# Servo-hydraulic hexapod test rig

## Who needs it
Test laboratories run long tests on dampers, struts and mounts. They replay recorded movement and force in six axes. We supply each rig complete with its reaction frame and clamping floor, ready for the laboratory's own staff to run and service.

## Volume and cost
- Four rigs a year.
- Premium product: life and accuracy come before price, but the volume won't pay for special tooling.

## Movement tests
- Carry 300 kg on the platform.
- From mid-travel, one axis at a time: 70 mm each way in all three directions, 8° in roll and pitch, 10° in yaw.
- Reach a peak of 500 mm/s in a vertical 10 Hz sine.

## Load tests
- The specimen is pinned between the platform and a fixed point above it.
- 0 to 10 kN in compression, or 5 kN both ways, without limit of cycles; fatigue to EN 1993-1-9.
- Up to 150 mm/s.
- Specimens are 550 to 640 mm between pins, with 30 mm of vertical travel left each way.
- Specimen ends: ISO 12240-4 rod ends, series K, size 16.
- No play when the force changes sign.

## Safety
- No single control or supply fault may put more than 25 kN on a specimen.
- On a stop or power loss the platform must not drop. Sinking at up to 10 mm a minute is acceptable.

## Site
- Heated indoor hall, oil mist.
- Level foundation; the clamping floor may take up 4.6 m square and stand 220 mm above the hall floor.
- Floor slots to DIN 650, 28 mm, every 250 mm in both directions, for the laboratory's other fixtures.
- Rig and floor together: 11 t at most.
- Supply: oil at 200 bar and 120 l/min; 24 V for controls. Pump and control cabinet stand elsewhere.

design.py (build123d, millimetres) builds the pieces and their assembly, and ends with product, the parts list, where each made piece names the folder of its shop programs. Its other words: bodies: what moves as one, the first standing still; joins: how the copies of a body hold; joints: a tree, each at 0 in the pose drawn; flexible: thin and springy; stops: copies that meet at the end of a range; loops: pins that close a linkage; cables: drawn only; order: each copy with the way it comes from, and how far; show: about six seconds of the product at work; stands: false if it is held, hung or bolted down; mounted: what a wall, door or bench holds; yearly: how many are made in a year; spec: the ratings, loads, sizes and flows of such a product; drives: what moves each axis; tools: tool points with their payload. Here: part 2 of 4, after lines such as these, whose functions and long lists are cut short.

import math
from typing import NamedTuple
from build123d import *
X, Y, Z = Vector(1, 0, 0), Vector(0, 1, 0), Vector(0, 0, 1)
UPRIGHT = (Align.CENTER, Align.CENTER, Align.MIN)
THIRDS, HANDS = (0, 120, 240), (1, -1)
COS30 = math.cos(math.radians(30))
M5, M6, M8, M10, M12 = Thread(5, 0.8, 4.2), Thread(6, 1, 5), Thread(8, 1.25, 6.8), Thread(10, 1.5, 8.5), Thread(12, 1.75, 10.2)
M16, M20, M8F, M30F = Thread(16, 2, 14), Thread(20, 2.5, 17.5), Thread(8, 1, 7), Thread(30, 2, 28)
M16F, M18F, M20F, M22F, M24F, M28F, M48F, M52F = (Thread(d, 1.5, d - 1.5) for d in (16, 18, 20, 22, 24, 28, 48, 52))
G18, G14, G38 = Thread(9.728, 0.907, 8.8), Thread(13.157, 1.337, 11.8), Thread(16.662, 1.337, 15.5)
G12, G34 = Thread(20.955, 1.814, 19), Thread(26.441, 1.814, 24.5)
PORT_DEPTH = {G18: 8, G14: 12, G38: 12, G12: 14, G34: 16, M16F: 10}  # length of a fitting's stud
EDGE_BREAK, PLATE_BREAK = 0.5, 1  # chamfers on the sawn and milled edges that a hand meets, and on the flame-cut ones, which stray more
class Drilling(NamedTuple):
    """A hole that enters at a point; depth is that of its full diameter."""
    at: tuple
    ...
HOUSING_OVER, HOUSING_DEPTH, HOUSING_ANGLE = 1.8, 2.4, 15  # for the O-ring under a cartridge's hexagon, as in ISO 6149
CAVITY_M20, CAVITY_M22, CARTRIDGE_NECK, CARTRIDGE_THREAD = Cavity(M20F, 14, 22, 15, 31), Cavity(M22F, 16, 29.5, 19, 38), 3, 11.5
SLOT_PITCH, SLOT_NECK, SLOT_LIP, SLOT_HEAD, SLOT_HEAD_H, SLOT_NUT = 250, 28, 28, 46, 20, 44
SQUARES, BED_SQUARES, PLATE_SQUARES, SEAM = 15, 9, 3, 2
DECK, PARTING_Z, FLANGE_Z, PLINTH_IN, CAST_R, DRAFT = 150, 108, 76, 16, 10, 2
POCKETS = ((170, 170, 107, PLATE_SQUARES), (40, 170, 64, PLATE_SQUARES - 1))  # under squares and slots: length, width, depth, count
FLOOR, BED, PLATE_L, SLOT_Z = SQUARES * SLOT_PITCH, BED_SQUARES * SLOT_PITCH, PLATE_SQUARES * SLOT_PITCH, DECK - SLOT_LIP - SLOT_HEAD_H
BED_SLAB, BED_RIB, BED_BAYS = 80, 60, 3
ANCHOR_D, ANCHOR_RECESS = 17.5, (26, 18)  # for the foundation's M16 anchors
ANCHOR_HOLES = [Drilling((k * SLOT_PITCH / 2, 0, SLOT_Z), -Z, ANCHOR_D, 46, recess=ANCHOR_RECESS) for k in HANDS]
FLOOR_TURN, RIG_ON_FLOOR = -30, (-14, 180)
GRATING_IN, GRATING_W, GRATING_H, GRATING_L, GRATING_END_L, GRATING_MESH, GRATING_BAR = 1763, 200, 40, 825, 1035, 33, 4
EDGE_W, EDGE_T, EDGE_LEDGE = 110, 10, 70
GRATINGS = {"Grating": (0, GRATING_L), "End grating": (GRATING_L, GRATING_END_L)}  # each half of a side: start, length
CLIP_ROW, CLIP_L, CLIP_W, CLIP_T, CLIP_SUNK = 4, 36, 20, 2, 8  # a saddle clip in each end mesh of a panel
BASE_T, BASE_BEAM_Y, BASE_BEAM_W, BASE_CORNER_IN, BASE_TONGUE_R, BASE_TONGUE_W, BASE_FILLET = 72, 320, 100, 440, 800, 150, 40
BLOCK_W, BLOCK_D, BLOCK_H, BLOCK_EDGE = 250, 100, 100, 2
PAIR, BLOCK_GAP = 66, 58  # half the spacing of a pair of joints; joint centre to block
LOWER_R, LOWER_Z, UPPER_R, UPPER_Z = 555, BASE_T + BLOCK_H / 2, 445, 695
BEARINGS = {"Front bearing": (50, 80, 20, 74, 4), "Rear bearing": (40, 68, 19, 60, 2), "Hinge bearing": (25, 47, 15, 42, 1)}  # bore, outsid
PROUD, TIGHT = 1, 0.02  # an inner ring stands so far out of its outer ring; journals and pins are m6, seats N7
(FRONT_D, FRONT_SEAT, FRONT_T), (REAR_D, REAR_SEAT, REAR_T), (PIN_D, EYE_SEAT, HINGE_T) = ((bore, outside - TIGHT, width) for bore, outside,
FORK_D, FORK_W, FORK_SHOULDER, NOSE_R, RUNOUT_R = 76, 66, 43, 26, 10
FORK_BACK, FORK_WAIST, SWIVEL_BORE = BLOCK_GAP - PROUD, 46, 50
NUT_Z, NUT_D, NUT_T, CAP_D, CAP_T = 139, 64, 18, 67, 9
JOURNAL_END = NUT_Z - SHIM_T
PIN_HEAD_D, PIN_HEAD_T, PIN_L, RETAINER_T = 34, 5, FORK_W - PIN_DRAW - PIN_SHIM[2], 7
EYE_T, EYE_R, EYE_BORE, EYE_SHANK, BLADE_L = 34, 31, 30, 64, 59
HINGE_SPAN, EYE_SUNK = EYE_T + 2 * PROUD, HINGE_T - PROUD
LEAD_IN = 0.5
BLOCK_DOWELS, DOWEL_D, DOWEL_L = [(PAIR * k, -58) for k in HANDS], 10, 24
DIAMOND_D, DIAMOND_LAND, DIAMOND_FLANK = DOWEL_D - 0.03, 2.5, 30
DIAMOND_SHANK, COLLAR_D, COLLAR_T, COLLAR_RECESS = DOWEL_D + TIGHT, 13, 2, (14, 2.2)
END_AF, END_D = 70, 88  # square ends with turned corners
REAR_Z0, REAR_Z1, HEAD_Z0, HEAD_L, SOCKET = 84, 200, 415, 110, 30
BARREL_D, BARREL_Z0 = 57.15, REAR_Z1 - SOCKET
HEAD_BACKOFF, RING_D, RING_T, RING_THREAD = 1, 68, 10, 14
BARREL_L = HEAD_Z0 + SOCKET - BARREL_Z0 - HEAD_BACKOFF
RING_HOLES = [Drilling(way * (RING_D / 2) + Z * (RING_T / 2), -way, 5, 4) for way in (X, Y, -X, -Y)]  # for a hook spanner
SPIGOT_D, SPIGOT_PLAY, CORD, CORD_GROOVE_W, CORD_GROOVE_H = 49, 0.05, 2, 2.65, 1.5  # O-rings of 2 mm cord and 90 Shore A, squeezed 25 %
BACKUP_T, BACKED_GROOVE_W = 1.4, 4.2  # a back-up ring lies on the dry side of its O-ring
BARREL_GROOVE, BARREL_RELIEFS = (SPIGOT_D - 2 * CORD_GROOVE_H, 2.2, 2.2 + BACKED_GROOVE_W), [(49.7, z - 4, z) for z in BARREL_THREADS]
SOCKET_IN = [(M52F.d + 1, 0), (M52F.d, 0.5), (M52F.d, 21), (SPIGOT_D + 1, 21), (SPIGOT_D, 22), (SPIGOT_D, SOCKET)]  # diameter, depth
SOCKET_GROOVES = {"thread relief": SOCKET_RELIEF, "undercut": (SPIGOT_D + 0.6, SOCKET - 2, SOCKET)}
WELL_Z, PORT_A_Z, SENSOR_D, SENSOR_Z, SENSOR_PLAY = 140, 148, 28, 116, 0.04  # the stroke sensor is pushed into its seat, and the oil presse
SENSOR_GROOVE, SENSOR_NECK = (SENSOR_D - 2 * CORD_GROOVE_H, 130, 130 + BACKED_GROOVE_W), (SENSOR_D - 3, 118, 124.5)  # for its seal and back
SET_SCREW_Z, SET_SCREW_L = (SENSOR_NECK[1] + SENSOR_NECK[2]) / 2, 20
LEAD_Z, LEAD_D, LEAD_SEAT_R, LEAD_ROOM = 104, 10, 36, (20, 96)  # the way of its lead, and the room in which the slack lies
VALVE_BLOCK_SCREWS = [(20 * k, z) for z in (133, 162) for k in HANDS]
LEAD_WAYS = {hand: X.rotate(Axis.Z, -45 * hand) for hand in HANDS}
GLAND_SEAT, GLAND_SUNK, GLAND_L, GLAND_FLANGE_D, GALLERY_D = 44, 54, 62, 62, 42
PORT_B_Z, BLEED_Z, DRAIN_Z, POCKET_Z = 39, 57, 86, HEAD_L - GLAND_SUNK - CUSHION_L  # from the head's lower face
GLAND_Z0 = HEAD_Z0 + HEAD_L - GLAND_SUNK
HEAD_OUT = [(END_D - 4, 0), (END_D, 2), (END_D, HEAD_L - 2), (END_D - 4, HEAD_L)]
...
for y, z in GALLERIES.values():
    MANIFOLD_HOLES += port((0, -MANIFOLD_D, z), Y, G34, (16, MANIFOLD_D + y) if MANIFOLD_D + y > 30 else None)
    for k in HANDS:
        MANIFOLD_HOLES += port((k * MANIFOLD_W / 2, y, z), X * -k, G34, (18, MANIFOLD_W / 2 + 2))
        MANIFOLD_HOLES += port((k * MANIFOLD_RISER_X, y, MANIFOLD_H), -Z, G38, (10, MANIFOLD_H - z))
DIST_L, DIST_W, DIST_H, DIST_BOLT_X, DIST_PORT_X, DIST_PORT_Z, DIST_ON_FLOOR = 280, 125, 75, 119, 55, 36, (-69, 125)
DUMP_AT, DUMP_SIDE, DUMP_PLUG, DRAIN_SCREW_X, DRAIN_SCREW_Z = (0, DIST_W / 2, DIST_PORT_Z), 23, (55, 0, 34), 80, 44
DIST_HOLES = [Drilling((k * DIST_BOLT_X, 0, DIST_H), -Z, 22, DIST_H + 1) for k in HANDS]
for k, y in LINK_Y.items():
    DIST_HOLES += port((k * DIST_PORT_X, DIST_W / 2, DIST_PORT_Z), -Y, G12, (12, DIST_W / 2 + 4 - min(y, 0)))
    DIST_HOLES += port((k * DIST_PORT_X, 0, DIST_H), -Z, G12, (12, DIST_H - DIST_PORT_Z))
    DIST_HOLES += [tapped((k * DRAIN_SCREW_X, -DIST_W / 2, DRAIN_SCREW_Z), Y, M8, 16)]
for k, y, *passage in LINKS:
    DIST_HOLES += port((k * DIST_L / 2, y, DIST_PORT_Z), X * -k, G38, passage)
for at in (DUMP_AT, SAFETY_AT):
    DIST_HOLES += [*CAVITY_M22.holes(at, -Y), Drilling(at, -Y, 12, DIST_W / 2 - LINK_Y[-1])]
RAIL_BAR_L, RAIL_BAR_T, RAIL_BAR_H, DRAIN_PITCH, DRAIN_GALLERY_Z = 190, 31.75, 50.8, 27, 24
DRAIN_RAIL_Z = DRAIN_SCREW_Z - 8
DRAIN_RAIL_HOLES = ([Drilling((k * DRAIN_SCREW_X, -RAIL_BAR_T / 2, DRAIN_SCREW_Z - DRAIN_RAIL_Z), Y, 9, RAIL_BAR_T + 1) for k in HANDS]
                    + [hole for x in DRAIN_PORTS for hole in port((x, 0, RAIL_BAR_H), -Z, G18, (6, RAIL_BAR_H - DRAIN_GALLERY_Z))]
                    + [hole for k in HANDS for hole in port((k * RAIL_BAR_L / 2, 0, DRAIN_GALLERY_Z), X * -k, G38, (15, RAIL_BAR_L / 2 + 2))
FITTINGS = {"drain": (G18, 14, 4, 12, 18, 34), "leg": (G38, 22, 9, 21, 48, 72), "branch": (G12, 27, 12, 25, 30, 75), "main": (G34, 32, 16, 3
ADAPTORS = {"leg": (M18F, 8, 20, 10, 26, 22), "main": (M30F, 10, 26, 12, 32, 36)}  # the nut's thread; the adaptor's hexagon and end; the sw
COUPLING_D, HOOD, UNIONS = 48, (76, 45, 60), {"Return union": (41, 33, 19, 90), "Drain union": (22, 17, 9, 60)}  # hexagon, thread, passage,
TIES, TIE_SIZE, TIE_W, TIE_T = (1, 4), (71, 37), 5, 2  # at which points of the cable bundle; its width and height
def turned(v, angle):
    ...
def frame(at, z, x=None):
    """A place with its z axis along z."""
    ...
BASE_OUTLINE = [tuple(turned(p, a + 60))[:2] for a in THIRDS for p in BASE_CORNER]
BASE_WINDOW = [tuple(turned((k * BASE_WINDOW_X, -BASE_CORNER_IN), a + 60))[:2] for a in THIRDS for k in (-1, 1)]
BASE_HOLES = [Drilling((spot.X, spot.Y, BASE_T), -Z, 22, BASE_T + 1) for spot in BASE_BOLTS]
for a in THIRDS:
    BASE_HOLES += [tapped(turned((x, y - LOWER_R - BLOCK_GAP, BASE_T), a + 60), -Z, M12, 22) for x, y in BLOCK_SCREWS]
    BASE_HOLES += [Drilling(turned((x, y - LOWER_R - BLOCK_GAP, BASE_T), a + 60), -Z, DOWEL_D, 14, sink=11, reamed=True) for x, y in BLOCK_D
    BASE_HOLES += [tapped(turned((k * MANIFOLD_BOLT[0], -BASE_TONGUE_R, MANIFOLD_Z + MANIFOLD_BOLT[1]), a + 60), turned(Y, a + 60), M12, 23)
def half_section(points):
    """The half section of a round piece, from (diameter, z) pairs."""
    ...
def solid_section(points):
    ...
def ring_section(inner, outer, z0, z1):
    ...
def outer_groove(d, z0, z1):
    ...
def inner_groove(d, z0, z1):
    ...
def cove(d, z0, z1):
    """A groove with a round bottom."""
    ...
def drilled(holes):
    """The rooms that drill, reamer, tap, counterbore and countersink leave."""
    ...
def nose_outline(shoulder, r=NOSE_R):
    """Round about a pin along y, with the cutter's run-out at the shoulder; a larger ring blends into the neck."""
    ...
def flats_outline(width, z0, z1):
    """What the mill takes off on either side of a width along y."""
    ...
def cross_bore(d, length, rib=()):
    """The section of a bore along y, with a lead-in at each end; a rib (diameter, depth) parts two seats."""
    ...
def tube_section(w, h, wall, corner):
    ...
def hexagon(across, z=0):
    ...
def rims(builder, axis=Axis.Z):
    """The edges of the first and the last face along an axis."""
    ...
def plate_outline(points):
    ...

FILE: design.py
def make_lock_ring():
    """Jammed against the head, it preloads the thread in the way that the oil loads it."""
    with BuildPart() as ring:
        Cylinder(RING_D / 2, RING_T, align=UPRIGHT)
        Hole(M52F.d / 2)
        chamfer(ring.edges().filter_by(GeomType.CIRCLE), LEAD_IN)
        add(drilled(RING_HOLES), mode=Mode.SUBTRACT)
    return ring.part


def make_head():
    """Rod-side port toward the valve, below the cushion pocket; a port for sensor or bleed plug on either side, at the pocket's top; the leak-oil port behind."""
    with BuildPart() as head:
        revolve(solid_section(HEAD_OUT), Axis.Z)
        Box(END_AF, END_AF, 4 * HEAD_L, mode=Mode.INTERSECT)
        revolve(solid_section([*SOCKET_IN, *HEAD_CUSHION, *((d, HEAD_L - z) for d, z in reversed(HEAD_TOP_IN))]), Axis.Z, mode=Mode.SUBTRACT)
        for groove in SOCKET_GROOVES.values():
            revolve(inner_groove(*groove), Axis.Z, mode=Mode.SUBTRACT)
        revolve(inner_groove(HEAD_RELIEF[0], *(HEAD_L - z for z in HEAD_RELIEF[1:])), Axis.Z, mode=Mode.SUBTRACT)
        add(drilled(HEAD_HOLES), mode=Mode.SUBTRACT)
    return head.part


def make_gland():
    with BuildPart() as gland:
        revolve(half_section(GLAND_OUT + GLAND_IN), Axis.Z)
        for groove in (GLAND_GROOVE, GLAND_RELIEF):
            revolve(outer_groove(*groove), Axis.Z, mode=Mode.SUBTRACT)
        for groove in (ROD_SEAL_GROOVE, LEAK_GROOVE, WIPER_GROOVE):
            revolve(inner_groove(*groove), Axis.Z, mode=Mode.SUBTRACT)
        add(drilled(GLAND_HOLES), mode=Mode.SUBTRACT)
    return gland.part


def make_piston():
    """A cushion spigot below and a plunger above; its sleeve is the stop tube, which keeps the guides apart at full stroke."""
    thread_end = PISTON_SHOULDER - PISTON_TAPPED
    with BuildPart() as piston:
        revolve(half_section(PISTON_NOSE + PISTON_TAIL + PISTON_MOUTH + [(M24F.d, PISTON_SHOULDER), (M24F.d, thread_end), (M24F.core, thread_end), (M24F.core, PISTON_FLOOR), (BAR_CLEAR, PISTON_FLOOR), (BAR_CLEAR, 0)]), Axis.Z)
        for groove in (*BAND_GROOVES, PISTON_SEAL_GROOVE):
            revolve(outer_groove(*groove), Axis.Z, mode=Mode.SUBTRACT)
        for groove in (PISTON_RING_GROOVE, PISTON_UNDERCUT):
            revolve(inner_groove(*groove), Axis.Z, mode=Mode.SUBTRACT)
    return piston.part


def make_magnet_spacer():
    """The magnet is bonded into its lower end, clear of the steel."""
    with BuildPart() as spacer:
        Cylinder(SPACER_D / 2, SPACER_L, align=UPRIGHT)
        chamfer(spacer.edges().filter_by(GeomType.CIRCLE), LEAD_IN)
        Hole(BAR_CLEAR / 2)
        Cylinder(MAGNET_SEAT / 2, MAGNET_SUNK + MAGNET_T, align=UPRIGHT, mode=Mode.SUBTRACT)
    return spacer.part


def make_rod():
    with BuildPart() as rod:
        revolve(solid_section(ROD_OUTLINE), Axis.Z)
        revolve(outer_groove(*ROD_RELIEF), Axis.Z, mode=Mode.SUBTRACT)
        revolve(cove(*ROD_COVE), Axis.Z, mode=Mode.SUBTRACT)
        extrude(flats_outline(ROD_AF, ROD_SHOULDER - ROD_FLAT_L, ROD_L), ROD_SIZE, both=True, mode=Mode.SUBTRACT)
        add(drilled([Drilling((0, 0, 0), Z, *ROD_HOLLOW)]), mode=Mode.SUBTRACT)
    return rod.part


def make_rod_eye():
    with BuildPart() as eye:
        revolve(solid_section(ROD_EYE_OUT), Axis.Z)
        revolve(cove(*ROD_EYE_COVE), Axis.Z, mode=Mode.SUBTRACT)
        extrude(nose_outline(BLADE_L, EYE_R), EYE_SHANK, both=True, mode=Mode.INTERSECT)
        extrude(flats_outline(EYE_T, -EYE_SHANK, BLADE_L), EYE_SHANK, both=True, mode=Mode.SUBTRACT)
        revolve(cross_bore(EYE_SEAT, EYE_T, (EYE_BORE, EYE_SUNK)), Axis.Y, mode=Mode.SUBTRACT)
    return eye.part


def make_valve_block():
    with BuildPart() as block:
        with Locations((VB_X0, 0, VB_Z0)):
            Box(VB_T, VB_W, VB_Z1 - VB_Z0, align=(Align.MIN, Align.CENTER, Align.MIN))
        add(drilled(VB_HOLES), mode=Mode.SUBTRACT)
    return block.part


def make_transfer_pipe():
    with BuildPart() as pipe:
        with BuildLine(Plane.XZ) as path:
            first = Line((0, 0), (0, PIPE_FIRST))
            bend = JernArc(first @ 1, first % 1, PIPE_R, PIPE_ANGLE)
            slant = Line(bend @ 1, bend @ 1 + (bend % 1) * PIPE_SLANT)
            back = JernArc(slant @ 1, slant % 1, PIPE_R, -PIPE_ANGLE)
            Line(back @ 1, back @ 1 + (back % 1) * PIPE_LAST)
        with BuildSketch():
            Circle(PIPE_D / 2)
            Circle(PIPE_D / 2 - PIPE_WALL, mode=Mode.SUBTRACT)
        sweep(path=path.wire())
    return pipe.part


# ---- Base, platform and moving fixture

def make_base():
    """A three-cornered ring, milled flat on both sides; a tongue at each corner carries a manifold on its milled end."""
    with BuildPart() as base:
        extrude(plate_outline(BASE_OUTLINE), BASE_T, dir=Z)
        with BuildSketch() as window:
            Polygon(*BASE_WINDOW, align=None)
            fillet(window.vertices(), BASE_FILLET)
        extrude(amount=BASE_T, dir=Z, mode=Mode.SUBTRACT)
        chamfer(rims(base), PLATE_BREAK)
        add(drilled(BASE_HOLES), mode=Mode.SUBTRACT)
    return base.part


def make_platform_pad():
    """In the joint block's frame, seat at z = 0; the hole on top takes a lifting eye."""
    with BuildPart() as pad:
        with Locations((0, -BLOCK_D, 0)):
            Box(BLOCK_W, PAD_D, PAD_H, align=(Align.CENTER, Align.MIN, Align.MIN))
        chamfer(pad.edges(), EDGE_BREAK)
        add(drilled(PAD_HOLES), mode=Mode.SUBTRACT)
    return pad.part


def make_platform_beam():
    with BuildPart() as beam:
        extrude(tube_section(BEAM_W, BEAM_H, BEAM_WALL, BEAM_CORNER), BEAM_L, both=True)
        for k in HANDS:
            split(bisect_by=Plane((k * BEAM_L / 2, 0, 0), z_dir=(k * COS30, 0.5, 0)), keep=Keep.BOTTOM)
        add(drilled(BEAM_HOLES), mode=Mode.SUBTRACT)
    return beam.part


def make_fixture_shoe():
    with BuildPart() as shoe:
        Box(SHOE_L, SHOE_W, SHOE_T)
        chamfer(rims(shoe, Axis.X), EDGE_BREAK)
        add(drilled(SHOE_HOLES), mode=Mode.SUBTRACT)
    return shoe.part


def drilled_tube(x0, x1, holes, section=HEAVY):
    with BuildPart() as bar:
        extrude(Pos(x0, 0, 0) * tube_section(TUBE, TUBE, *section), x1 - x0, dir=X)
        chamfer(rims(bar, Axis.X), EDGE_BREAK)
        add(drilled(holes), mode=Mode.SUBTRACT)
    return bar.part


def make_fixture_bar():
    return drilled_tube(-FIXTURE_L / 2, FIXTURE_L / 2, FIXTURE_HOLES)


def make_fixture_side_bar():
    return drilled_tube(-FIXTURE_L / 2, FIXTURE_L / 2, SIDE_BAR_HOLES)


def make_fixture_cross_bar():
    """Solid, as the whole test load enters at its middle."""
    with BuildPart() as bar:
        Box(2 * CROSS_L, TUBE, TUBE)
        for k in HANDS:
            split(bisect_by=Plane((k * CROSS_L / 2, 0, 0), z_dir=(k * COS30, 0.5, 0)), keep=Keep.BOTTOM)
        chamfer(rims(bar) - bar.edges().filter_by(Axis.X), EDGE_BREAK)
    return bar.part


def make_specimen_clevis():
    with BuildPart() as clevis:
        Box(CLEVIS_W, CLEVIS_W, CLEVIS_H, align=UPRIGHT)
        with Locations((0, 0, CLEVIS_FLOOR)):
            Box(CLEVIS_SLOT, CLEVIS_W, CLEVIS_H, align=UPRIGHT, mode=Mode.SUBTRACT)
        add(drilled(CLEVIS_HOLES), mode=Mode.SUBTRACT)
    return clevis.part


def make_upper_clevis():
    with BuildPart() as clevis:
        add(make_specimen_clevis())
        revolve(inner_groove(M16.d, 0, CLEVIS_FLOOR), Axis.Z, mode=Mode.SUBTRACT)
    return clevis.part


def make_specimen_bolt():
    """Its ground shank fills both cheeks; the nut closes them on the specimen's eye."""
    with BuildPart() as bolt:
        revolve(solid_section(FITTED_OUT), Axis.Z)
        for groove in (FITTED_COVE, FITTED_RELIEF):
            revolve(cove(*groove), Axis.Z, mode=Mode.SUBTRACT)
        extrude(flats_outline(FITTED_AF, -FITTED_HEAD[1], -2), FITTED_HEAD[0], both=True, mode=Mode.SUBTRACT)
    return bolt.part


# ---- Truss

def make_foot_plate():
    """Of its four bolt holes, two lie over floor slots wherever it stands."""
    with BuildPart() as foot:
        extrude(plate_outline(FOOT_OUTLINE), FOOT_T, dir=Z)
        chamfer(rims(foot), PLATE_BREAK)
        add(drilled(FOOT_HOLES), mode=Mode.SUBTRACT)
    return foot.part


def make_corner_plate():
    with BuildPart() as plate:
        extrude(plate_outline(CORNER_OUTLINE), CORNER_T, dir=Z)
        chamfer(rims(plate), PLATE_BREAK)
        add(drilled(CORNER_HOLES), mode=Mode.SUBTRACT)
    return plate.part


def make_corner_rib():
    with BuildPart() as rib:
        Box(RIB_L, RIB_T, LUG_H)
    return rib.part


def make_strut_lug():
    with BuildPart() as lug:
        with Locations(((LUG_LONG - LUG_SHORT) / 2, 0, 0)):
            Box(LUG_LONG + LUG_SHORT, LUG_T, LUG_H)
        add(drilled(LUG_HOLES), mode=Mode.SUBTRACT)
    return lug.part


def make_strut():
    return drilled_tube(-STRUT_SPAN / 2 - STRUT_OVER, STRUT_SPAN / 2 + STRUT_OVER, STRUT_HOLES, LIGHT)


def make_top_rail():
    return drilled_tube(-RAIL_L / 2, RAIL_L / 2, RAIL_HOLES, RAIL)


def make_inner_bar():
    return drilled_tube(INNER_FROM, INNER_TO, INNER_HOLES, RAIL)


def make_crush_sleeve():
    with BuildPart() as sleeve:
        Cylinder(SLEEVE_OD / 2, TUBE)
        Hole(SLEEVE_OD / 2 - SLEEVE_WALL)
    return sleeve.part


def make_rail_spacer():
    """Faced to a light push between the walls of its tube."""
    with BuildPart() as spacer:
        Cylinder(RAIL_SPACER_D / 2, RAIL_SPACER_H)
        chamfer(spacer.edges().filter_by(GeomType.CIRCLE), LEAD_IN)
        Hole(RAIL_SPACER_BORE / 2)
    return spacer.part


def make_hanger_stud():
    with BuildPart() as stud:
        Cylinder(HANGER_D / 2, HANGER_L, align=UPRIGHT)
    return stud.part


def make_spider_hub():
    with BuildPart() as hub:
        Box(HUB_W, HUB_W, HUB_H, align=UPRIGHT)
        add(drilled(HUB_HOLES), mode=Mode.SUBTRACT)
    return hub.part


def make_spider_arm():
    with BuildPart() as arm:
        Box(ARM_L, ARM, ARM)
    return arm.part


def make_spider_end():
    with BuildPart() as end:
        Box(TUBE, TUBE, SPIDER_END_H, align=UPRIGHT)
        add(drilled(SPIDER_END_HOLES), mode=Mode.SUBTRACT)
    return end.part


# ---- Oil supply

def make_manifold():
    """Pressure and return galleries: mains at both ends and in front, two legs on top."""
    with BuildPart() as manifold:
        Box(MANIFOLD_W, MANIFOLD_D, MANIFOLD_H, align=(Align.CENTER, Align.MAX, Align.MIN))
        chamfer(manifold.edges().group_by(Axis.Z)[-1], BLOCK_EDGE)
        add(drilled(MANIFOLD_HOLES), mode=Mode.SUBTRACT)
    return manifold.part

def make_distributor():
    """Pressure accumulator at +x, return accumulator at -x; the dump valve and the safety valve link the two."""
    with BuildPart() as block:
        Box(DIST_L, DIST_W, DIST_H, align=UPRIGHT)
        chamfer(block.edges().group_by(Axis.Z)[-1], BLOCK_EDGE)
        add(drilled(DIST_HOLES), mode=Mode.SUBTRACT)
    return block.part


def make_drain_rail():
    with BuildPart() as rail:
        Box(RAIL_BAR_L, RAIL_BAR_T, RAIL_BAR_H, align=UPRIGHT)
        add(drilled(DRAIN_RAIL_HOLES), mode=Mode.SUBTRACT)
    return rail.part


# ---- Clamping floor

def plate_section(side, width, height):
    """A drafted flange on a plinth."""
    lean = math.tan(math.radians(DRAFT))
    rim, plinth = (width - SEAM) / 2, width / 2 - PLINTH_IN
    half = [(plinth - lean * FLANGE_Z, 0), (plinth, FLANGE_Z), (rim - lean * (PARTING_Z - FLANGE_Z), FLANGE_Z), (rim, PARTING_Z), (rim - lean * (height - PARTING_Z), height)]
    with BuildSketch(side) as section:
        Polygon(*half, *((-x, z) for x, z in reversed(half)), align=None)
        fillet([corner for corner in section.vertices() if abs(abs(corner.X) - plinth) < 0.01], CAST_R)
    return section.sketch


def cast_pocket(length, width, depth):
    """Drafted, with fillets that meet in mitres."""
    with BuildPart() as pocket:
        with BuildSketch():
            Rectangle(length, width)
        extrude(amount=depth, taper=DRAFT)
        floor, corners = pocket.edges().group_by(Axis.Z)[:0:-1]
        rounded = pocket.part.fillet(1.6 * CAST_R, corners)
        fillet(floor, CAST_R)
        add(rounded, mode=Mode.INTERSECT)
    return pocket.part


def plate_casting(height):
    """A ribbed plate, with a pocket under each square and each cross slot."""
    with BuildPart() as casting:
        extrude(plate_section(Plane.XZ, PLATE_L, height), SLOT_PITCH, both=True)
        extrude(plate_section(Plane.YZ, SLOT_PITCH, height), PLATE_L, both=True, mode=Mode.INTERSECT)
        for *sizes, count in POCKETS:
            pocket = cast_pocket(*sizes)
            with GridLocations(SLOT_PITCH, 0, count, 1):
                add(pocket, mode=Mode.SUBTRACT)
    return casting.part


def slot_sections(side, squares):
    """The T-slots between so many squares, and the half ones at their rim."""
    with BuildSketch(side) as slots:
        with Locations((0, DECK - SLOT_LIP)), GridLocations(SLOT_PITCH, 0, squares + 1, 1):
            Rectangle(SLOT_NECK, SLOT_LIP, align=(Align.CENTER, Align.MIN))
            Rectangle(SLOT_HEAD, SLOT_HEAD_H, align=(Align.CENTER, Align.MAX))
    return slots.sketch


def make_floor_plate():
    with BuildPart() as plate:
        add(plate_casting(DECK))
        for side, squares in ((Plane.XZ, PLATE_SQUARES), (Plane.YZ, 1)):
            extrude(slot_sections(side, squares), PLATE_L, both=True, mode=Mode.SUBTRACT)
        chamfer(plate.edges().group_by(Axis.Z)[-1], EDGE_BREAK)
        add(drilled(ANCHOR_HOLES), mode=Mode.SUBTRACT)
    return plate.part


# ---- Bought parts

def make_bed_plate():
    """A ribbed clamping plate, anchored where its ribs cross."""
    bay = BED / BED_BAYS
    with BuildPart() as plate:
        Box(BED - SEAM, BED - SEAM, DECK, align=UPRIGHT)
        with GridLocations(bay, bay, BED_BAYS, BED_BAYS):
            Box(bay - BED_RIB, bay - BED_RIB, DECK - BED_SLAB, align=UPRIGHT, mode=Mode.SUBTRACT)
        with Locations((0, 0, SLOT_Z)), GridLocations(bay, bay, BED_BAYS - 1, BED_BAYS - 1):
            CounterBoreHole(ANCHOR_D / 2, ANCHOR_RECESS[0] / 2, ANCHOR_RECESS[1], SLOT_Z)
        for side in (Plane.XZ, Plane.YZ):
            extrude(slot_sections(side, BED_SQUARES), BED, both=True, mode=Mode.SUBTRACT)
    return plate.part


def meshes(length):
    """A panel's pitch along and across, and the middles of its meshes, row by row."""
    long, wide = round(length / GRATING_MESH), round(GRATING_W / GRATING_MESH)
    dx, dy = (length - 2 * GRATING_BAR) / long, (GRATING_W - GRATING_BAR) / wide
    return dx, dy, [[(GRATING_BAR + dx * (i + 0.5), GRATING_BAR / 2 + dy * (j + 0.5)) for i in range(long)] for j in range(wide)]


CLIP_SPOTS = [(k * (start + x), GRATING_IN + y) for start, length in GRATINGS.values() for row in [meshes(length)[2][CLIP_ROW]] for x, y in (row[0], row[-1]) for k in HANDS]
EDGE_HOLES = [Drilling((x, y, DECK), -Z, M8.core, EDGE_T + 1, M8, EDGE_T) for x, y in CLIP_SPOTS]


def make_grating(length, mitre=0):
    """A panel along x from 0; an end panel has its inner corner cut off."""
    dx, dy, rows = meshes(length)
    corner = [(length - mitre - 2, 0), (length - 2, mitre)] if mitre else [(length - 2, 0)]
    mesh = Wire.make_rect(dx - GRATING_BAR, dy - GRATING_BAR)
    rim = Wire.make_polygon([(2, 0), *corner, (length - 2, GRATING_W), (2, GRATING_W)])
    with BuildPart() as grating:
        extrude(Face(rim, [Pos(x, y) * mesh for row in rows for x, y in row if not mitre or x - y < length - mitre - GRATING_MESH - 2]), GRATING_H, dir=Z, clean=False)
    return grating.part


def make_edge_frame():
    inner, top = GRATING_IN + GRATING_W + 1, DECK + GRATING_H
    rim = inner + EDGE_W
    with BuildPart() as edge:
        with BuildSketch(Plane.YZ):
            Polygon((inner - EDGE_LEDGE, DECK - EDGE_T), (inner + EDGE_T, DECK - EDGE_T), (inner + EDGE_T, top - EDGE_T), (rim - EDGE_T, top - EDGE_T), (rim - EDGE_T, 0),
                    (rim, 0), (rim, top), (inner, top), (inner, DECK), (inner - EDGE_LEDGE, DECK), align=None)
        extrude(amount=rim, both=True)
        for k in HANDS:
            split(bisect_by=Plane((0, 0, 0), z_dir=(k, -1, 0)), keep=Keep.BOTTOM)
        add(drilled(EDGE_HOLES), mode=Mode.SUBTRACT)
    return edge.part


def make_grating_clip():
    """A saddle over two bars, whose middle sinks into the mesh between them; z = 0 is the grating's top."""
    half = meshes(GRATING_L)[1] / 2 - GRATING_BAR / 2 - 0.2
    outside, inside = [(CLIP_L / 2, 0), (half, 0), (half, -CLIP_SUNK - CLIP_T)], [(half - CLIP_T, -CLIP_SUNK), (half - CLIP_T, CLIP_T), (CLIP_L / 2, CLIP_T)]
    across = lambda points: [(-y, z) for y, z in reversed(points)]
    with BuildPart() as clip:
        with BuildSketch(Plane.YZ):
            Polygon(*outside, *across(outside), *across(inside), *inside, align=None)
        extrude(amount=CLIP_W / 2, both=True)
        Hole(4.5)
    return clip.part


def make_slot_nut():
    """DIN 508 M20 x 28, along x; z = 0 is the floor plate's face."""
    with BuildPart() as nut:
        with Locations((0, 0, -SLOT_LIP)):
            Box(SLOT_NUT, SLOT_NUT, 18, align=(Align.CENTER, Align.CENTER, Align.MAX))
            Box(SLOT_NUT, 27.7, 18, align=UPRIGHT)
        Hole(M20.d / 2)
    return nut.part


def make_cap_screw(d, length):
    """ISO 4762"""
    head, key = {5: (8.5, 4), 8: (13, 6), 12: (18, 10), 16: (24, 14), 20: (30, 17)}[d]
    with BuildPart() as screw:
        revolve(solid_section([(d - 1.2, -length), (d, 0.6 - length), (d, 0), (head, 0), (head, 0.9 * d), (head - 0.18 * d, d)]), Axis.Z)
        extrude(hexagon(key, d), -0.55 * d, mode=Mode.SUBTRACT)
    return screw.part


def make_sunk_screw(d, length):
    """ISO 10642"""
    with BuildPart() as screw:
        revolve(solid_section([(0.8 * d, -length), (d, 0.1 * d - length), (d, -0.62 * d), (2.24 * d, 0)]), Axis.Z)
        extrude(hexagon(0.6 * d), -0.44 * d, mode=Mode.SUBTRACT)
    return screw.part


def make_set_screw():
    """ISO 4026"""
    with BuildPart() as screw:
        revolve(solid_section([(0.8 * M6.d, -SET_SCREW_L), (M6.d, 0.6 - SET_SCREW_L), (M6.d, 0)]), Axis.Z)
        extrude(hexagon(3), -3.5, mode=Mode.SUBTRACT)
    return screw.part


def make_nut(d, across, height):
    with BuildPart() as nut:
        extrude(hexagon(across), height)
        corner, edge = across / COS30 + 0.1, 0.062 * across
        revolve(half_section([(d, 0), (across - 0.1, 0), (corner, edge), (corner, height - edge), (across - 0.1, height), (d, height)]), Axis.Z, mode=Mode.INTERSECT)
    return nut.part


def make_stop_nut(d, across, height, collar):
    """ISO 7040, with a nylon insert."""
    with BuildPart() as nut:
        add(make_nut(d, across, height))
        revolve(half_section([(d, height), (0.94 * across, height), (0.94 * across, collar - 1.2), (0.8 * across, collar), (d, collar)]), Axis.Z)
    return nut.part


def make_ring(inner, outer, height):
    """Washers, shims, guide bands, plain seals and the magnet."""
    with BuildPart() as ring:
        revolve(ring_section(inner, outer, 0, height), Axis.Z)
    return ring.part


def make_dowel():
    with BuildPart() as dowel:
        Cylinder(DOWEL_D / 2, DOWEL_L, align=UPRIGHT)
        chamfer(dowel.edges().filter_by(GeomType.CIRCLE), 1)
    return dowel.part


def make_diamond_dowel():
    """The relieved head is below the collar and the press-fit shank above it; the lands face along y."""
    shoulder = DOWEL_L / 2 + COLLAR_T
    lean = math.tan(math.radians(DIAMOND_FLANK))
    waist = DIAMOND_LAND / 2 + lean * math.sqrt(DIAMOND_D ** 2 - DIAMOND_LAND ** 2) / 2
    with BuildPart() as dowel:
        revolve(solid_section([(DIAMOND_D - 2, 0), (DIAMOND_D, 1), (DIAMOND_D, DOWEL_L / 2)]), Axis.Z)
        extrude(plate_outline([(waist, 0), (0, waist / lean), (-waist, 0), (0, -waist / lean)]), DOWEL_L, dir=Z, mode=Mode.INTERSECT)
        revolve(solid_section([(COLLAR_D, DOWEL_L / 2), (COLLAR_D, shoulder), (DIAMOND_SHANK, shoulder), (DIAMOND_SHANK, DOWEL_L - 1), (DIAMOND_SHANK - 2, DOWEL_L)]), Axis.Z)
    return dowel.part


def make_o_ring(bore):
    with BuildPart() as ring:
        with BuildSketch(Plane.XZ), Locations(((bore + CORD) / 2, 0)):
            RegularPolygon(CORD / 2, 8)
        revolve(axis=Axis.Z)
    return ring.part


def make_bearing_ring(name, inner):
    """One ring of an angular-contact plain bearing; z runs inward from the inner ring's large face."""
    bore, outside, width, sphere, beyond = BEARINGS[name]
    z0, z1, seat, lead = (0, width - PROUD, bore / 2, 1) if inner else (PROUD, width, outside / 2, -1)
    on_sphere = [(math.sqrt(sphere ** 2 / 4 - (z + beyond) ** 2), z) for z in (z0, width / 2, z1)]
    with BuildPart() as ring:
        with BuildSketch(Plane.XZ):
            with BuildLine():
                ThreePointArc(*on_sphere)
                Polyline(on_sphere[0], (seat + lead * LEAD_IN, z0), (seat, z0 + LEAD_IN), (seat, z1 - LEAD_IN), (seat + lead * LEAD_IN, z1), on_sphere[2])
            make_face()
        revolve(axis=Axis.Z)
    return ring.part


def make_rod_seal():
    d, z0, z1 = ROD_SEAL_GROOVE
    with BuildPart() as seal:
        revolve(half_section([(29, z0 + 0.5), (d + 0.5, z0 + 0.5), (d + 0.5, z1), (ROD_SIZE, z1), (ROD_D - 0.7, z0 + 1.2), (29, z0 + 1.2)]), Axis.Z)
    return seal.part


def make_wiper():
    d, z0, z1 = WIPER_GROOVE
    with BuildPart() as wiper:
        revolve(half_section([(29, z0), (d, z0), (d, z1), (33, z1), (29.5, GLAND_L + 1), (ROD_D - 1.3, GLAND_L + 1), (29, z1)]), Axis.Z)
    return wiper.part


def make_stroke_sensor():
    """A plain housing with the bar on it, in the leg's frame."""
    d = SENSOR_D - SENSOR_PLAY
    with BuildPart() as sensor:
        revolve(solid_section([(d - 2, SENSOR_Z), (d, SENSOR_Z + 1), (d, WELL_Z), (SENSOR_BAR_D, WELL_Z), (SENSOR_BAR_D, SENSOR_TIP_Z - 1), (SENSOR_BAR_D - 2, SENSOR_TIP_Z)]), Axis.Z)
        for groove in (SENSOR_GROOVE, SENSOR_NECK):
            revolve(outer_groove(*groove), Axis.Z, mode=Mode.SUBTRACT)
    return sensor.part


def make_sensor_head():
    """The stroke sensor's electronics: a socket for the bar's lead, a captive union screw that turns while the housing stands still, and its M12 plug."""
    with BuildPart() as head:
        revolve(solid_section([(M16F.d, -PORT_DEPTH[M16F]), (M16F.d, 0), (22, 0), (22, 8), (18, 8), (18, 15), (22, 15), (22, 57), (19, 57), (19, 63), (15, 63), (15, SENSOR_HEAD_L - 4), (9, SENSOR_HEAD_L)]), Axis.Z)
        extrude(hexagon(22, 8), 6)
        extrude(hexagon(36, 15), 40)
        revolve(inner_groove(M8F.d, -PORT_DEPTH[M16F], SENSOR_PLUG[0] + 1 - PORT_DEPTH[M16F]), Axis.Z, mode=Mode.SUBTRACT)
    return head.part


def make_sensor_plug():
    """The keyed M8 plug on the bar's lead, which leaves along +z."""
    thread, length = SENSOR_PLUG
    with BuildPart() as plug:
        revolve(solid_section([(M8F.d - 1, -thread), (M8F.d, 0.5 - thread), (M8F.d, 0), (9, 0), (9, length - 4), (5, length)]), Axis.Z)
    return plug.part


def make_load_cell():
    """A threaded hole in each face, a seam and a ring of screw heads where its base is bolted on; the cable leaves along +x."""
    with BuildPart() as cell:
        Cylinder(CELL_D / 2, CELL_H, align=UPRIGHT)
        chamfer(cell.edges().filter_by(GeomType.CIRCLE), 2)
        with Locations(frame((CELL_D / 2 - 2, 0, CELL_H / 2), X)):
            Cylinder(6, CELL_GLAND + 2, align=UPRIGHT)
        for z in (0, CELL_H - CELL_TAPPED):
            revolve(inner_groove(M20F.d, z, z + CELL_TAPPED), Axis.Z, mode=Mode.SUBTRACT)
        revolve(outer_groove(CELL_D - 1.5, CELL_SEAM, CELL_SEAM + 1), Axis.Z, mode=Mode.SUBTRACT)
        with BuildSketch(), PolarLocations(CELL_SCREW_R, CELL_SCREWS):
            Circle(CELL_SCREW_HEAD[0] / 2)
            RegularPolygon(2, 6, major_radius=False, mode=Mode.SUBTRACT)
        extrude(amount=-CELL_SCREW_HEAD[1])
    return cell.part


def make_servo_valve():
    """Body, force motor and spool transducer, in the leg's frame."""
    axis = VB_X1 + VALVE_H / 2
    with BuildPart() as valve:
        with Locations((axis, 0, VALVE_Z)):
            Box(VALVE_H, VALVE_W, 74)
        with BuildSketch(Plane((axis + 3, 0, VALVE_Z + 37))):
            RectangleRounded(2 * (BOX_X0 - axis - 3), VALVE_W, 6)
        extrude(amount=BOX_Z1 + 15 - VALVE_Z - 37)
        with Locations((axis, 0, VALVE_Z - 49)):
            Cylinder(19, 12, align=UPRIGHT)
        add(drilled([Drilling((VB_X1 + VALVE_H, y, VALVE_Z + z), -X, 5.5, VALVE_H + 1, recess=(9.5, VALVE_HEAD_SUNK)) for y, z in VALVE_SCREWS]
                    + [Drilling((VB_X1, y, VALVE_Z + z), X, VALVE_PORT_D, 12, recess=(VALVE_RING + 2 * CORD, CORD_GROOVE_H)) for y, z in VALVE_PORTS.values()] + BOX_TAPPED), mode=Mode.SUBTRACT)
    return valve.part


def make_valve_electronics():
    """The on-board amplifier, with its 6 + PE plug (EN 175201-804)."""
    middle = (BOX_X0 + BOX_X1) / 2
    with BuildPart() as box:
        with BuildSketch(Plane((middle, 0, BOX_Z0))):
            RectangleRounded(BOX_X1 - BOX_X0, BOX_W, 6)
        extrude(amount=BOX_Z1 - BOX_Z0)
        chamfer(box.edges().group_by(Axis.Z)[0] + box.edges().group_by(Axis.Z)[-1], 2)
        with Locations([(middle + 4, k * BOX_W / 2, (BOX_Z0 + BOX_Z1) / 2) for k in HANDS]):
            Box(44, 4, BOX_Z1 - BOX_Z0 - 16)
        plug = solid_section([(12, -BOX_PLUG_L), (18, -44), (18, -36), (24, -34), (24, -20), (29, -20), (29, -6), (22, -6), (22, 0)])
        revolve(Pos(middle, 0, BOX_Z0) * plug, Axis((middle, 0, 0), Z))
        add(drilled([Drilling((BOX_X1, y, z), -X, 5.5, BOX_X1 - BOX_X0 + 1, recess=(9.5, BOX_X1 - BOX_HEAD_X)) for y, z in BOX_SCREWS]), mode=Mode.SUBTRACT)
    return box.part


def make_plug(thread, head):
    """A port plug with a captive seal, DIN 908."""
    with BuildPart() as plug:
        revolve(solid_section([(thread.d - 2, -PORT_DEPTH[thread]), (thread.d, 1 - PORT_DEPTH[thread]), (thread.d, 0), (head, 0), (head, 4), (head - 2, 5)]), Axis.Z)
        extrude(hexagon(round(0.45 * thread.d), 5), -7, mode=Mode.SUBTRACT)
    return plug.part


def make_pressure_sensor():
    """With its angled M12 plug, whose cable leaves along +x."""
    reach, _, height = PRESSURE_PLUG
    with BuildPart() as sensor:
        revolve(solid_section([(G14.d, -PORT_DEPTH[G14]), (G14.d, 0), (18, 0), (18, 26), (14, 26), (14, height + 7)]), Axis.Z)
        extrude(hexagon(19), 9)
        with Locations(frame((0, 0, height), X)):
            Cylinder(5, reach, align=UPRIGHT)
    return sensor.part


def make_hose_fitting(size):
    """Stud coupling, swivel nut and crimped ferrule, along z."""
    thread, across, passage, ferrule, _, reach = FITTINGS[size]
    with BuildPart() as fitting:
        revolve(solid_section([(thread.d, -PORT_DEPTH[thread]), (thread.d, 0.55 * reach), (ferrule, 0.55 * reach), (ferrule, reach)]), Axis.Z)
        extrude(hexagon(across), 0.13 * reach)
        extrude(hexagon(across, 0.24 * reach), 0.22 * reach)
        revolve(inner_groove(passage, -PORT_DEPTH[thread], reach), Axis.Z, mode=Mode.SUBTRACT)
    return fitting.part


def make_hose_elbow(size):
    """An adjustable elbow whose hose leaves along +x."""
    thread, across, passage, ferrule, height, reach = FITTINGS[size]
    neck, bend = 0.85 * thread.d, min(0.55 * height, 36)
    with BuildPart() as elbow:
        with BuildLine(Plane.XZ) as path:
            FilletPolyline((0, -PORT_DEPTH[thread]), (0, height), (reach, height), radius=bend)
        with BuildSketch(Plane.XY.offset(-PORT_DEPTH[thread])):
            Circle(neck / 2)
            Circle(passage / 2, mode=Mode.SUBTRACT)
        sweep(path=path.wire())
        revolve(ring_section(neck - 1, thread.d, -PORT_DEPTH[thread], 0), Axis.Z)
        with BuildSketch():
            RegularPolygon(across / 2, 6, major_radius=False)
            Circle(neck / 2 - 0.5, mode=Mode.SUBTRACT)
        extrude(amount=0.38 * height)
        revolve(frame((0, 0, height), X) * ring_section(neck - 1, ferrule, 0.55 * reach, reach), Axis((0, 0, height), X))
    return elbow.part


def make_adaptor(size):
    """A straight stud adaptor with a 24 degree cone end, ISO 8434-1."""
    (thread, across, passage), (cone, collar, end) = FITTINGS[size][:3], ADAPTORS[size][:3]
    with BuildPart() as adaptor:
        revolve(solid_section([(thread.d - 2, -PORT_DEPTH[thread]), (thread.d, 1 - PORT_DEPTH[thread]), (thread.d, 0), (cone.d, 0), (cone.d, end - 1), (cone.d - 2, end)]), Axis.Z)
        extrude(hexagon(across), collar)
        Hole(passage / 2)
    return adaptor.part


def make_swivel_elbow(size, adaptor):
    """It is put on the adaptor as it is to stand, and only its nut turns; the hose leaves along +x."""
    (_, _, passage, ferrule, _, _), (thread, _, _, _, height, reach) = FITTINGS[size], FITTINGS[adaptor]
    (cone, _, seat, nut_from, nut_to, across), neck = ADAPTORS[adaptor], 0.85 * thread.d
    with BuildPart() as elbow:
        extrude(hexagon(across, nut_from), nut_to - nut_from)
        revolve(solid_section([(cone.d, nut_from), (cone.d, seat), (neck - 1, seat), (neck - 1, nut_to)]), Axis.Z, mode=Mode.SUBTRACT)
        with BuildLine(Plane.XZ) as path:
            FilletPolyline((0, seat), (0, height), (reach, height), radius=height - nut_to - 4)
        with BuildSketch(Plane.XY.offset(seat)):
            Circle(neck / 2)
            Circle(passage / 2, mode=Mode.SUBTRACT)
        sweep(path=path.wire())
        revolve(frame((0, 0, height), X) * ring_section(neck - 1, ferrule, 0.55 * reach, reach), Axis((0, 0, height), X))
    return elbow.part


def make_pipe_union():
    """Cutting-ring stud coupling for 3/8 inch tube."""
    seat = PIPE_Z0 - VB_Z1
    with BuildPart() as union:
        revolve(solid_section([(G14.d, -PORT_DEPTH[G14]), (G14.d, 0), (16, 0), (16, 26)]), Axis.Z)
        extrude(hexagon(19), 7)
        extrude(hexagon(19, 12), 15)
        revolve(solid_section([(7, -PORT_DEPTH[G14]), (7, seat), (PIPE_D, seat), (PIPE_D, 27)]), Axis.Z, mode=Mode.SUBTRACT)
    return union.part


def make_banjo():
    """The ring of a banjo coupling; the pipe comes in along +x."""
    seat = HEAD_Z0 + PORT_B_Z - PIPE_Z1
    outlet = frame((0, 0, BANJO_H / 2), X, Y)
    with BuildPart() as banjo:
        Cylinder(BANJO_D / 2, BANJO_H, align=UPRIGHT)
        with Locations(outlet):
            Cylinder(8, seat + 4, align=UPRIGHT)
        extrude(outlet * hexagon(19, seat + 2), 15)
        revolve(outlet * solid_section([(7, 0), (7, seat), (PIPE_D, seat), (PIPE_D, seat + 17)]), Axis((0, 0, BANJO_H / 2), X), mode=Mode.SUBTRACT)
        revolve(solid_section([(13.3, 0), (13.3, 6), (17, 6), (17, BANJO_H - 6), (13.3, BANJO_H - 6), (13.3, BANJO_H)]), Axis.Z, mode=Mode.SUBTRACT)
    return banjo.part


def make_banjo_bolt():
    with BuildPart() as bolt:
        revolve(half_section([(7, -PORT_DEPTH[G14]), (G14.d, -PORT_DEPTH[G14]), (G14.d, BANJO_H), (0, BANJO_H), (0, BANJO_H - 6), (7, BANJO_H - 6)]), Axis.Z)
        extrude(hexagon(19, BANJO_H), 8)
        with Locations(frame((0, 0, BANJO_H / 2), X)):
            Cylinder(2.5, BANJO_D, mode=Mode.SUBTRACT)
    return bolt.part


def make_accumulator():
    with BuildPart() as accumulator:
        with BuildSketch(Plane.XZ) as shell:
            with Locations((0, 22)):
                Rectangle(52, 118, align=(Align.MIN, Align.MIN))
            fillet(shell.vertices().group_by(Axis.X)[-1], 42)
        revolve(axis=Axis.Z)
        revolve(solid_section([(G12.d, -PORT_DEPTH[G12]), (G12.d, 0), (28, 0), (28, 152), (24, 156)]), Axis.Z)
        extrude(hexagon(32), 16)
        revolve(inner_groove(12, -PORT_DEPTH[G12], 20), Axis.Z, mode=Mode.SUBTRACT)
    return accumulator.part


def cartridge(cavity):
    """What goes into the cavity: the nose with its O-ring, the flank, the thread, and the O-ring under the hexagon."""
    d, nose, tip, flank = cavity.thread.d, cavity.nose, -cavity.length, cavity.nose - 3
    # It is sold with both O-rings on it; they are part of its outline, squeezed as they sit
    nose_ring = [(nose - 0.6, tip), (nose - 0.6, tip + 1.5), (nose - 0.04, tip + 2), (nose - 0.04, tip + 3.5), (nose - 0.6, tip + 4), (nose - 0.6, tip + 6)]
    mouth_ring = [(d - 2.2, -CARTRIDGE_NECK), (d - 2.2, -HOUSING_DEPTH), (d + 0.6, 0.4 - HOUSING_DEPTH), (d + 1.4, -0.5), (d + 0.6, 0)]
    return [*nose_ring, (flank, tip + 6), (flank, -CARTRIDGE_THREAD), (d, -CARTRIDGE_THREAD), (d, -CARTRIDGE_NECK), *mouth_ring, (d + 3.8, 0)]


def make_dump_valve():
    """A normally open cartridge seat valve, with its coil and DIN 43650 plug."""
    with BuildPart() as valve:
        revolve(solid_section([*cartridge(CAVITY_M22), (M22F.d + 3.8, 12), (40, 12), (40, 56), (20, 56), (20, 64)]), Axis.Z)
        extrude(hexagon(27), 9)
        with Locations(DUMP_PLUG):
            Box(38, 28, 28, align=(Align.MAX, Align.CENTER, Align.CENTER))
    return valve.part


def make_relief_valve(cavity, across):
    """A direct-acting relief cartridge, with its setting screw and lock nut."""
    with BuildPart() as valve:
        revolve(solid_section([*cartridge(cavity), (cavity.thread.d + 3.8, 9), (19, 9), (19, 32), (8, 32), (8, 46)]), Axis.Z)
        extrude(hexagon(across, 1), 8)
        extrude(hexagon(13, 32), 5)
    return valve.part


def make_hose_union(across, thread, passage, length):
    """An open screw union without a valve, lying along x; its hose comes in at x = 0."""
    with BuildPart() as union:
        revolve(frame((0, 0, 0), X) * ring_section(passage, thread, 0, length), Axis.X)
        with BuildSketch(Plane.YZ.offset(0.45 * length)):
            RegularPolygon(across / 2, 6, major_radius=False)
            Circle(passage / 2, mode=Mode.SUBTRACT)
        extrude(amount=0.3 * length)
    return union.part


def make_cable_tie(width, height):
    """Round a bundle that runs along x, standing on z = 0."""
    with BuildPart() as tie:
        with BuildSketch(Plane.YZ), Locations((0, height / 2 + TIE_T)):
            RectangleRounded(width + 2 * TIE_T, height + 2 * TIE_T, 4 + TIE_T)
            RectangleRounded(width, height, 4, mode=Mode.SUBTRACT)
        extrude(amount=TIE_W / 2, both=True)
        with Locations((0, 0, height + TIE_T)):
            Box(8, 8, 6, align=UPRIGHT)
    return tie.part


def make_coupling():
    """A flat-face quick coupling, lying along x; its hose comes in at x = 0."""
    with BuildPart() as coupling:
        revolve(frame((0, 0, 0), X) * half_section([(16, 0), (36, 0), (36, 45), (COUPLING_D, 45), (COUPLING_D, 120), (38, 120), (38, 140), (16, 140)]), Axis.X)
    return coupling.part


def make_leg_plug():
    """A heavy-duty multipole hood, lying along x; the cables come in at x = 0."""
    with BuildPart() as hood:
        Box(*HOOD, align=(Align.MIN, Align.CENTER, Align.MIN))
        fillet(hood.edges().filter_by(Axis.X), 6)
    return hood.part


# ---- Where each copy sits, what it moves with, and the order in which it goes in

PLACES, BODIES = {}, {"base": [], "platform": []}
RIG = Pos(0, 0, DECK)
ON_FLOOR = Rot(0, 0, FLOOR_TURN) * Pos(-RIG_ON_FLOOR[0], -RIG_ON_FLOOR[1], 0)


def point(at, *local):
    return (at * Pos(Vector(*local))).position


def heading(at, way):
    return point(at, way) - at.position


def fit(steps, piece, places, way=None, travel=0, body="base", **words):
    """Places copies of a piece on a body, and adds the step that brings them in from that way."""
    names = []
    for at in places if isinstance(places, list) else [places]:
        PLACES.setdefault(piece, []).append(at)
        names.append(f"{piece}-{len(PLACES[piece])}")
    BODIES.setdefault(body, []).extend(names)
    steps.append({"put": names, **({"from": way, "travel": travel} if way else {}), **words})
    return names if isinstance(places, list) else names[0]


def group(steps, name, own, way=None, travel=0):
    """What was built aside goes in as one."""
    GROUPS.append({"group": name, "steps": own})
    steps.append({"put": ["@" + name], **({"from": way, "travel": travel} if way else {})})


def screw(steps, piece, at, travel, body="base"):
    """A screw, plug or fitting goes in along its own axis."""
    return fit(steps, piece, at, heading(at[0] if isinstance(at, list) else at, Z), travel, body)


class Leg(NamedTuple):
    n: int
    hand: int
    corner: int  # the base corner that it stands on
    lower: Location  # the forks' frames: swivel along z, hinge along y
    upper: Location
    at: Location  # the cylinder's frame: z up the leg, x toward the valve
    length: float


def make_legs():
    legs = []
    for a in THIRDS:
        for hand in HANDS:
            foot = turned((-hand * PAIR, -LOWER_R, DECK + LOWER_Z), a + 60 * hand)
            top = turned((hand * PAIR, -UPPER_R, DECK + UPPER_Z), a)
            way = (top - foot).normalized()
            out_lower, out_upper = turned(-Y, a + 60 * hand), turned(-Y, a)
            pin_lower, pin_upper = way.cross(out_lower).normalized(), way.cross(out_upper).normalized()
            legs.append(Leg(len(legs) + 1, hand, (a + 60 * hand - 60) % 360 // 120, frame(foot, out_lower, pin_lower.cross(out_lower)),
                            frame(top, out_upper, pin_upper.cross(out_upper)), frame(foot, way, pin_lower.cross(way)), (top - foot).length))
    return legs


LEGS, GROUPS, ORDER, JOINS, FORKS = make_legs(), [], [], [], {}
LOWER_BLOCKS = [RIG * Rot(0, 0, a + 60) * Pos(0, -LOWER_R - BLOCK_GAP, BASE_T) for a in THIRDS]
UPPER_BLOCKS = [RIG * Rot(0, 0, a) * Pos(0, -UPPER_R - BLOCK_GAP, PAD_Z) * Rot(0, 180, 0) for a in THIRDS]
MANIFOLDS = [RIG * Rot(0, 0, a + 60) * Pos(0, -BASE_TONGUE_R, MANIFOLD_Z) for a in THIRDS]  # right, rear, left
DISTRIBUTOR = ON_FLOOR * Pos(*DIST_ON_FLOOR, DECK)
DRAIN_RAIL = DISTRIBUTOR * Pos(0, -DIST_W / 2 - RAIL_BAR_T / 2, DRAIN_RAIL_Z)
LEG_PORTS = {line: frame((VB_GALLERY_X, k * VB_W / 2, VALVE_Z), Y * k, Z.rotate(Axis.Y, lean)) for line, k, lean in (("P", 1, 0), ("T", -1, RETURN_LEAN))}
ENDS = {}  # where a hose or cable starts: body, point, way out


def outlet(name, at, local, way, body="base"):
    ENDS[name] = (body, point(at, local), heading(at, way))


def fit_straight(steps, piece, size, name, at, body="base"):
    screw(steps, piece, at, 25, body)
    outlet(name, at, Z * FITTINGS[size][5], Z, body)


def fit_elbow(steps, piece, size, name, at, body="base"):
    screw(steps, piece, at, 25, body)
    outlet(name, at, Vector(FITTINGS[size][5], 0, FITTINGS[size][4]), X, body)


def fit_eye_bearings(steps, eye, at, body, fork_body):
    """Both rings of a bearing go in together. Gives the inner rings, which the pin takes."""
    inner_rings = []
    for k in HANDS:
        seat = at * frame(Y * (k * HINGE_SPAN / 2), Y * -k)
        inner, outer = fit([], "Hinge bearing inner", seat, body=fork_body), fit([], "Hinge bearing outer", seat, body=body)
        steps.append({"put": [inner, outer], "from": heading(seat, -Z), "travel": 20})
        JOINS.append([outer, eye, "press"])
        inner_rings.append(inner)
    return inner_rings


def fit_fork(steps, at, hand, body, rings):
    """The pin's head lies on the side to which it can be drawn on the finished rig."""
    way = Y * hand
    fork = fit(steps, "Fork", at, heading(at, Z), 90, body)
    fit(steps, "Hinge shim", [at * frame(Y * (k * HINGE_SPAN / 2), Y * k) for k in HANDS], heading(at, -Z), 50, body)
    pin = fit(steps, "Hinge pin", at * frame(way * (-FORK_W / 2), way), heading(at, -way), 70, body)
    screw(steps, "Pin shim", at * frame(way * (PIN_L - FORK_W / 2), way), 10, body)
    screw(steps, "Pin retainer", at * frame(way * (FORK_W / 2), way), 10, body)
    screw(steps, "Retainer screw", at * frame(way * (FORK_W / 2 + RETAINER_T), way), 25, body)
    inner = screw(steps, "Front bearing inner", at * Pos(0, 0, FORK_BACK), 105, body)
    JOINS.extend([*([pin, other, "press"] for other in (fork, *rings)), [inner, fork, "press"]])
    FORKS[body] = fork

def build_leg(leg):
    n, at = leg.n, leg.at
    barrel, rod, up, side = f"barrel {n}", f"rod {n}", heading(at, Z), heading(at, X)
    station = lambda z: at * Pos(0, 0, z)
    middle = lambda groove: (groove[1] + groove[2]) / 2

    piston = []
    fit(piston, "Magnet spacer", station(PISTON_Z0 + PISTON_FLOOR), body=rod)
    fit(piston, "Magnet", station(PISTON_Z0 + PISTON_FLOOR + MAGNET_SUNK), -up, 15, rod)
    fit(piston, "Piston", station(PISTON_Z0), -up, PISTON_L, rod)
    JOINS.extend([f"Magnet spacer-{n}", f"{other}-{n}", "glue"] for other in ("Magnet", "Piston"))
    fit(piston, "Piston O-ring", station(PISTON_Z0 + middle(PISTON_RING_GROOVE)), up, 20, rod)
    fit(piston, "Rod", station(ROD_Z0), up, 55, rod)
    fit(piston, "Piston seal", station(PISTON_Z0 + PISTON_SEAL_GROOVE[1] + 0.1), -up, 45, rod)
    fit(piston, "Guide band", [station(PISTON_Z0 + z + 0.1) for _, z, _ in BAND_GROOVES], body=rod, in_place="opened")

    tube = []
    fit(tube, "Barrel", station(BARREL_Z0), body=barrel)
    fit(tube, "Lock ring", station(HEAD_Z0 - RING_T), up, 45, barrel)
    for end in (station(BARREL_Z0), station(BARREL_Z0 + BARREL_L) * Rot(180, 0, 0)):
        fit(tube, "Barrel back-up ring", end * Pos(0, 0, BARREL_GROOVE[2] - BACKUP_T), body=barrel, in_place="opened")
        fit(tube, "Barrel O-ring", end * Pos(0, 0, middle(BARREL_GROOVE) - BACKUP_T / 2), heading(end, -Z), 10, barrel)

    gland = []
    fit(gland, "Gland", station(GLAND_Z0), body=barrel)
    fit(gland, "Gland back-up ring", station(GLAND_Z0 + GLAND_GROOVE[2] - BACKUP_T), body=barrel, in_place="opened")
    fit(gland, "Gland O-ring", station(GLAND_Z0 + middle(GLAND_GROOVE) - BACKUP_T / 2), -up, 15, barrel)
    fit(gland, "Rod seal", station(GLAND_Z0), -up, 30, barrel)
    fit(gland, "Wiper", station(GLAND_Z0), up, 12, barrel)

    eye, eye_at = [], frame(leg.upper.position, -up, heading(leg.upper, Y).cross(-up))
    upper_rings = fit_eye_bearings(eye, fit(eye, "Rod eye", eye_at, body=rod), eye_at, rod, f"upper fork {n}")

    sensor = []
    fit(sensor, "Stroke sensor", at, body=barrel)
    fit(sensor, "Back-up ring", station(SENSOR_GROOVE[1]), body=barrel, in_place="opened")
    fit(sensor, "Sensor seal", station(middle(SENSOR_GROOVE) + BACKUP_T / 2), -up, 25, barrel)

    block = []
    fit(block, "Valve block", at, body=barrel)
    fit(block, "Port O-ring", at * frame((VB_X0 + CORD_GROOVE_H / 2, 0, PORT_A_Z), X), -side, 5, barrel)
    union = screw(block, "Pipe union", at * Pos(VB_GALLERY_X, 0, VB_Z1), 20, barrel)
    pipe = fit(block, "Transfer pipe", at * Pos(VB_GALLERY_X, 0, PIPE_Z0), up, 22, barrel)
    banjo_at = at * frame((END_AF / 2, 0, HEAD_Z0 + PORT_B_Z), X, -Z)
    JOINS.extend([[pipe, union, "crimp"], [pipe, fit(block, "Banjo", banjo_at, up, 22, barrel), "crimp"]])  # cutting rings, which bite as their nuts are tightened

    steps = []
    lower_rings = fit_eye_bearings(steps, fit(steps, "Rear end", at, body=barrel), at, barrel, f"lower fork {n}")
    group(steps, f"sensor {n}", sensor, up, 90)
    screw(steps, "Set screw", at * frame((-SENSOR_NECK[0] / 2 - SET_SCREW_L, 0, SET_SCREW_Z), -X), 28, barrel)
    group(steps, f"barrel {n}", tube, up, 185)
    group(steps, f"piston {n}", piston, up, 280)
    fit(steps, "Head", station(HEAD_Z0), up, 185, barrel)
    group(steps, f"gland {n}", gland, up, 135)
    cell_z = leg.length - ROD_EYE_L - CELL_H
    fit(steps, "Lock nut", station(cell_z - LOCKNUT_T), up, 36, rod)
    cell_at = station(cell_z) * Rot(0, 0, 180 + 45 * leg.hand)
    fit(steps, "Load cell", cell_at, up, 26, rod)
    outlet(f"force {n}", cell_at, (CELL_D / 2 + CELL_GLAND, 0, CELL_H / 2), X, rod)
    group(steps, f"rod eye {n}", eye, up, 26)
    JOINS.extend([f"{a}-{n}", f"{b}-{n}", "glue"] for a, b in (("Rod", "Piston"), ("Barrel", "Rear end"), ("Gland", "Head"), ("Rod eye", "Load cell")))
    lead_at = {hand: at * frame(way * LEAD_SEAT_R + Z * LEAD_Z, way, way.cross(Z)) for hand, way in LEAD_WAYS.items()}
    head, plug_at = [], lead_at[leg.hand] * frame(Z * -PORT_DEPTH[M16F], -Z)  # the lead is drawn out through the port and plugged in; its slack goes back inside
    fit(head, "Sensor head", lead_at[leg.hand], body=barrel)
    screw(head, "Sensor plug", plug_at, 10, barrel)
    outlet(f"sensor head {n}", plug_at, Z * SENSOR_PLUG[1], Z, barrel)
    group(steps, f"sensor head {n}", head, heading(lead_at[leg.hand], Z), 35)
    outlet(f"stroke {n}", lead_at[leg.hand], Z * SENSOR_HEAD_L, Z, barrel)
    screw(steps, "Lead plug", lead_at[-leg.hand], 18, barrel)
    screw(steps, "Bleed plug", at * frame((0, leg.hand * END_AF / 2, HEAD_Z0 + BLEED_Z), Y * leg.hand), 18, barrel)
    for among, name, seat in ((steps, "rod side", at * frame((0, -leg.hand * END_AF / 2, HEAD_Z0 + BLEED_Z), Y * -leg.hand, -Z)), (block, "piston side", at * frame((VB_GALLERY_X, 0, VB_Z0), -Z, X))):
        screw(among, "Pressure sensor", seat, 18, barrel)
        outlet(f"{name} {n}", seat, PRESSURE_PLUG, X, barrel)
    fit_elbow(steps, "Drain elbow", "drain", f"drain {n}", at * frame((-END_AF / 2, 0, HEAD_Z0 + DRAIN_Z), -X, -Z), barrel)
    for seat in LEG_PORTS.values():
        screw(block, "Leg adaptor", at * seat, 20, barrel)
    screw(block, "Limiter plug", at * Pos(VB_GALLERY_X, LIMITER_DRAIN_Y, VB_Z1), 15, barrel)
    for z in LIMITER_Z:
        screw(block, "Load limiter", at * frame((VB_GALLERY_X, -VB_W / 2, z), -Y, X), CAVITY_M20.length + 5, barrel)
    group(steps, f"valve block {n}", block, side, 40)
    screw(steps, "Valve block screw", [at * frame((VB_X1 - VB_HEAD_SUNK, y, z), X) for y, z in VALVE_BLOCK_SCREWS], 65, barrel)
    screw(steps, "Banjo bolt", banjo_at, 40, barrel)
    valve = []
    fit(valve, "Servo valve", at, body=barrel)
    fit(valve, "Valve electronics", at, side, 10, barrel)
    screw(valve, "Valve screw", [at * frame((BOX_HEAD_X, y, z), X) for y, z in BOX_SCREWS], 78, barrel)
    fit(valve, "Valve O-ring", [at * frame((VB_X1 + CORD_GROOVE_H / 2, y, VALVE_Z + z), X) for y, z in VALVE_PORTS.values()], -side, 5, barrel)
    group(steps, f"valve {n}", valve, side, 20)
    outlet(f"valve {n}", at, ((BOX_X0 + BOX_X1) / 2, 0, BOX_Z0 - BOX_PLUG_L), -Z, barrel)
    screw(steps, "Valve screw", [at * frame((VB_X1 + VALVE_H - VALVE_HEAD_SUNK, y, VALVE_Z + z), X) for y, z in VALVE_SCREWS], 62, barrel)
    fit_fork(steps, leg.lower, leg.hand, f"lower fork {n}", lower_rings)
    fit_fork(steps, leg.upper, leg.hand, f"upper fork {n}", upper_rings)
    return steps


def build_block(at, body, swivels):
    """A joint block under the bench press: its dowels, and the outer rings of its bearings, which come apart."""
    steps = []
    block = fit(steps, "Joint block", at, body=body)
    pins = ("Dowel", 0), ("Diamond dowel", COLLAR_RECESS[1] - COLLAR_T)
    dowels = [fit(steps, piece, at * Pos(x, y, sunk - DOWEL_L / 2), heading(at, -Z), 15, body) for (piece, sunk), (x, y) in zip(pins, BLOCK_DOWELS)]
    front = fit(steps, "Front bearing outer", [swivel * Pos(0, 0, FORK_BACK) for swivel in swivels], heading(at, Y), 25, body)
    rear = fit(steps, "Rear bearing outer", [swivel * frame(Z * NUT_Z, -Z) for swivel in swivels], heading(at, -Y), 45, body)
    JOINS.extend([name, block, "press"] for name in dowels + front + rear)
    return steps


def close_swivel(steps, at, body):
    """The rear inner ring is slid on by hand, and the nut draws it home; this needs no press."""
    JOINS.append([fit(steps, "Rear bearing inner", at * frame(Z * NUT_Z, -Z), heading(at, Z), 45, body), FORKS[body], "press"])
    screw(steps, "Shim", at * Pos(0, 0, JOURNAL_END), 25, body)
    screw(steps, "Preload nut", at * Pos(0, 0, NUT_Z), 25, body)
    screw(steps, "Joint cap", at * Pos(0, 0, NUT_Z + NUT_T), 10, body)
    screw(steps, "Cap screw", at * Pos(0, 0, NUT_Z + NUT_T + CAP_T), 30, body)
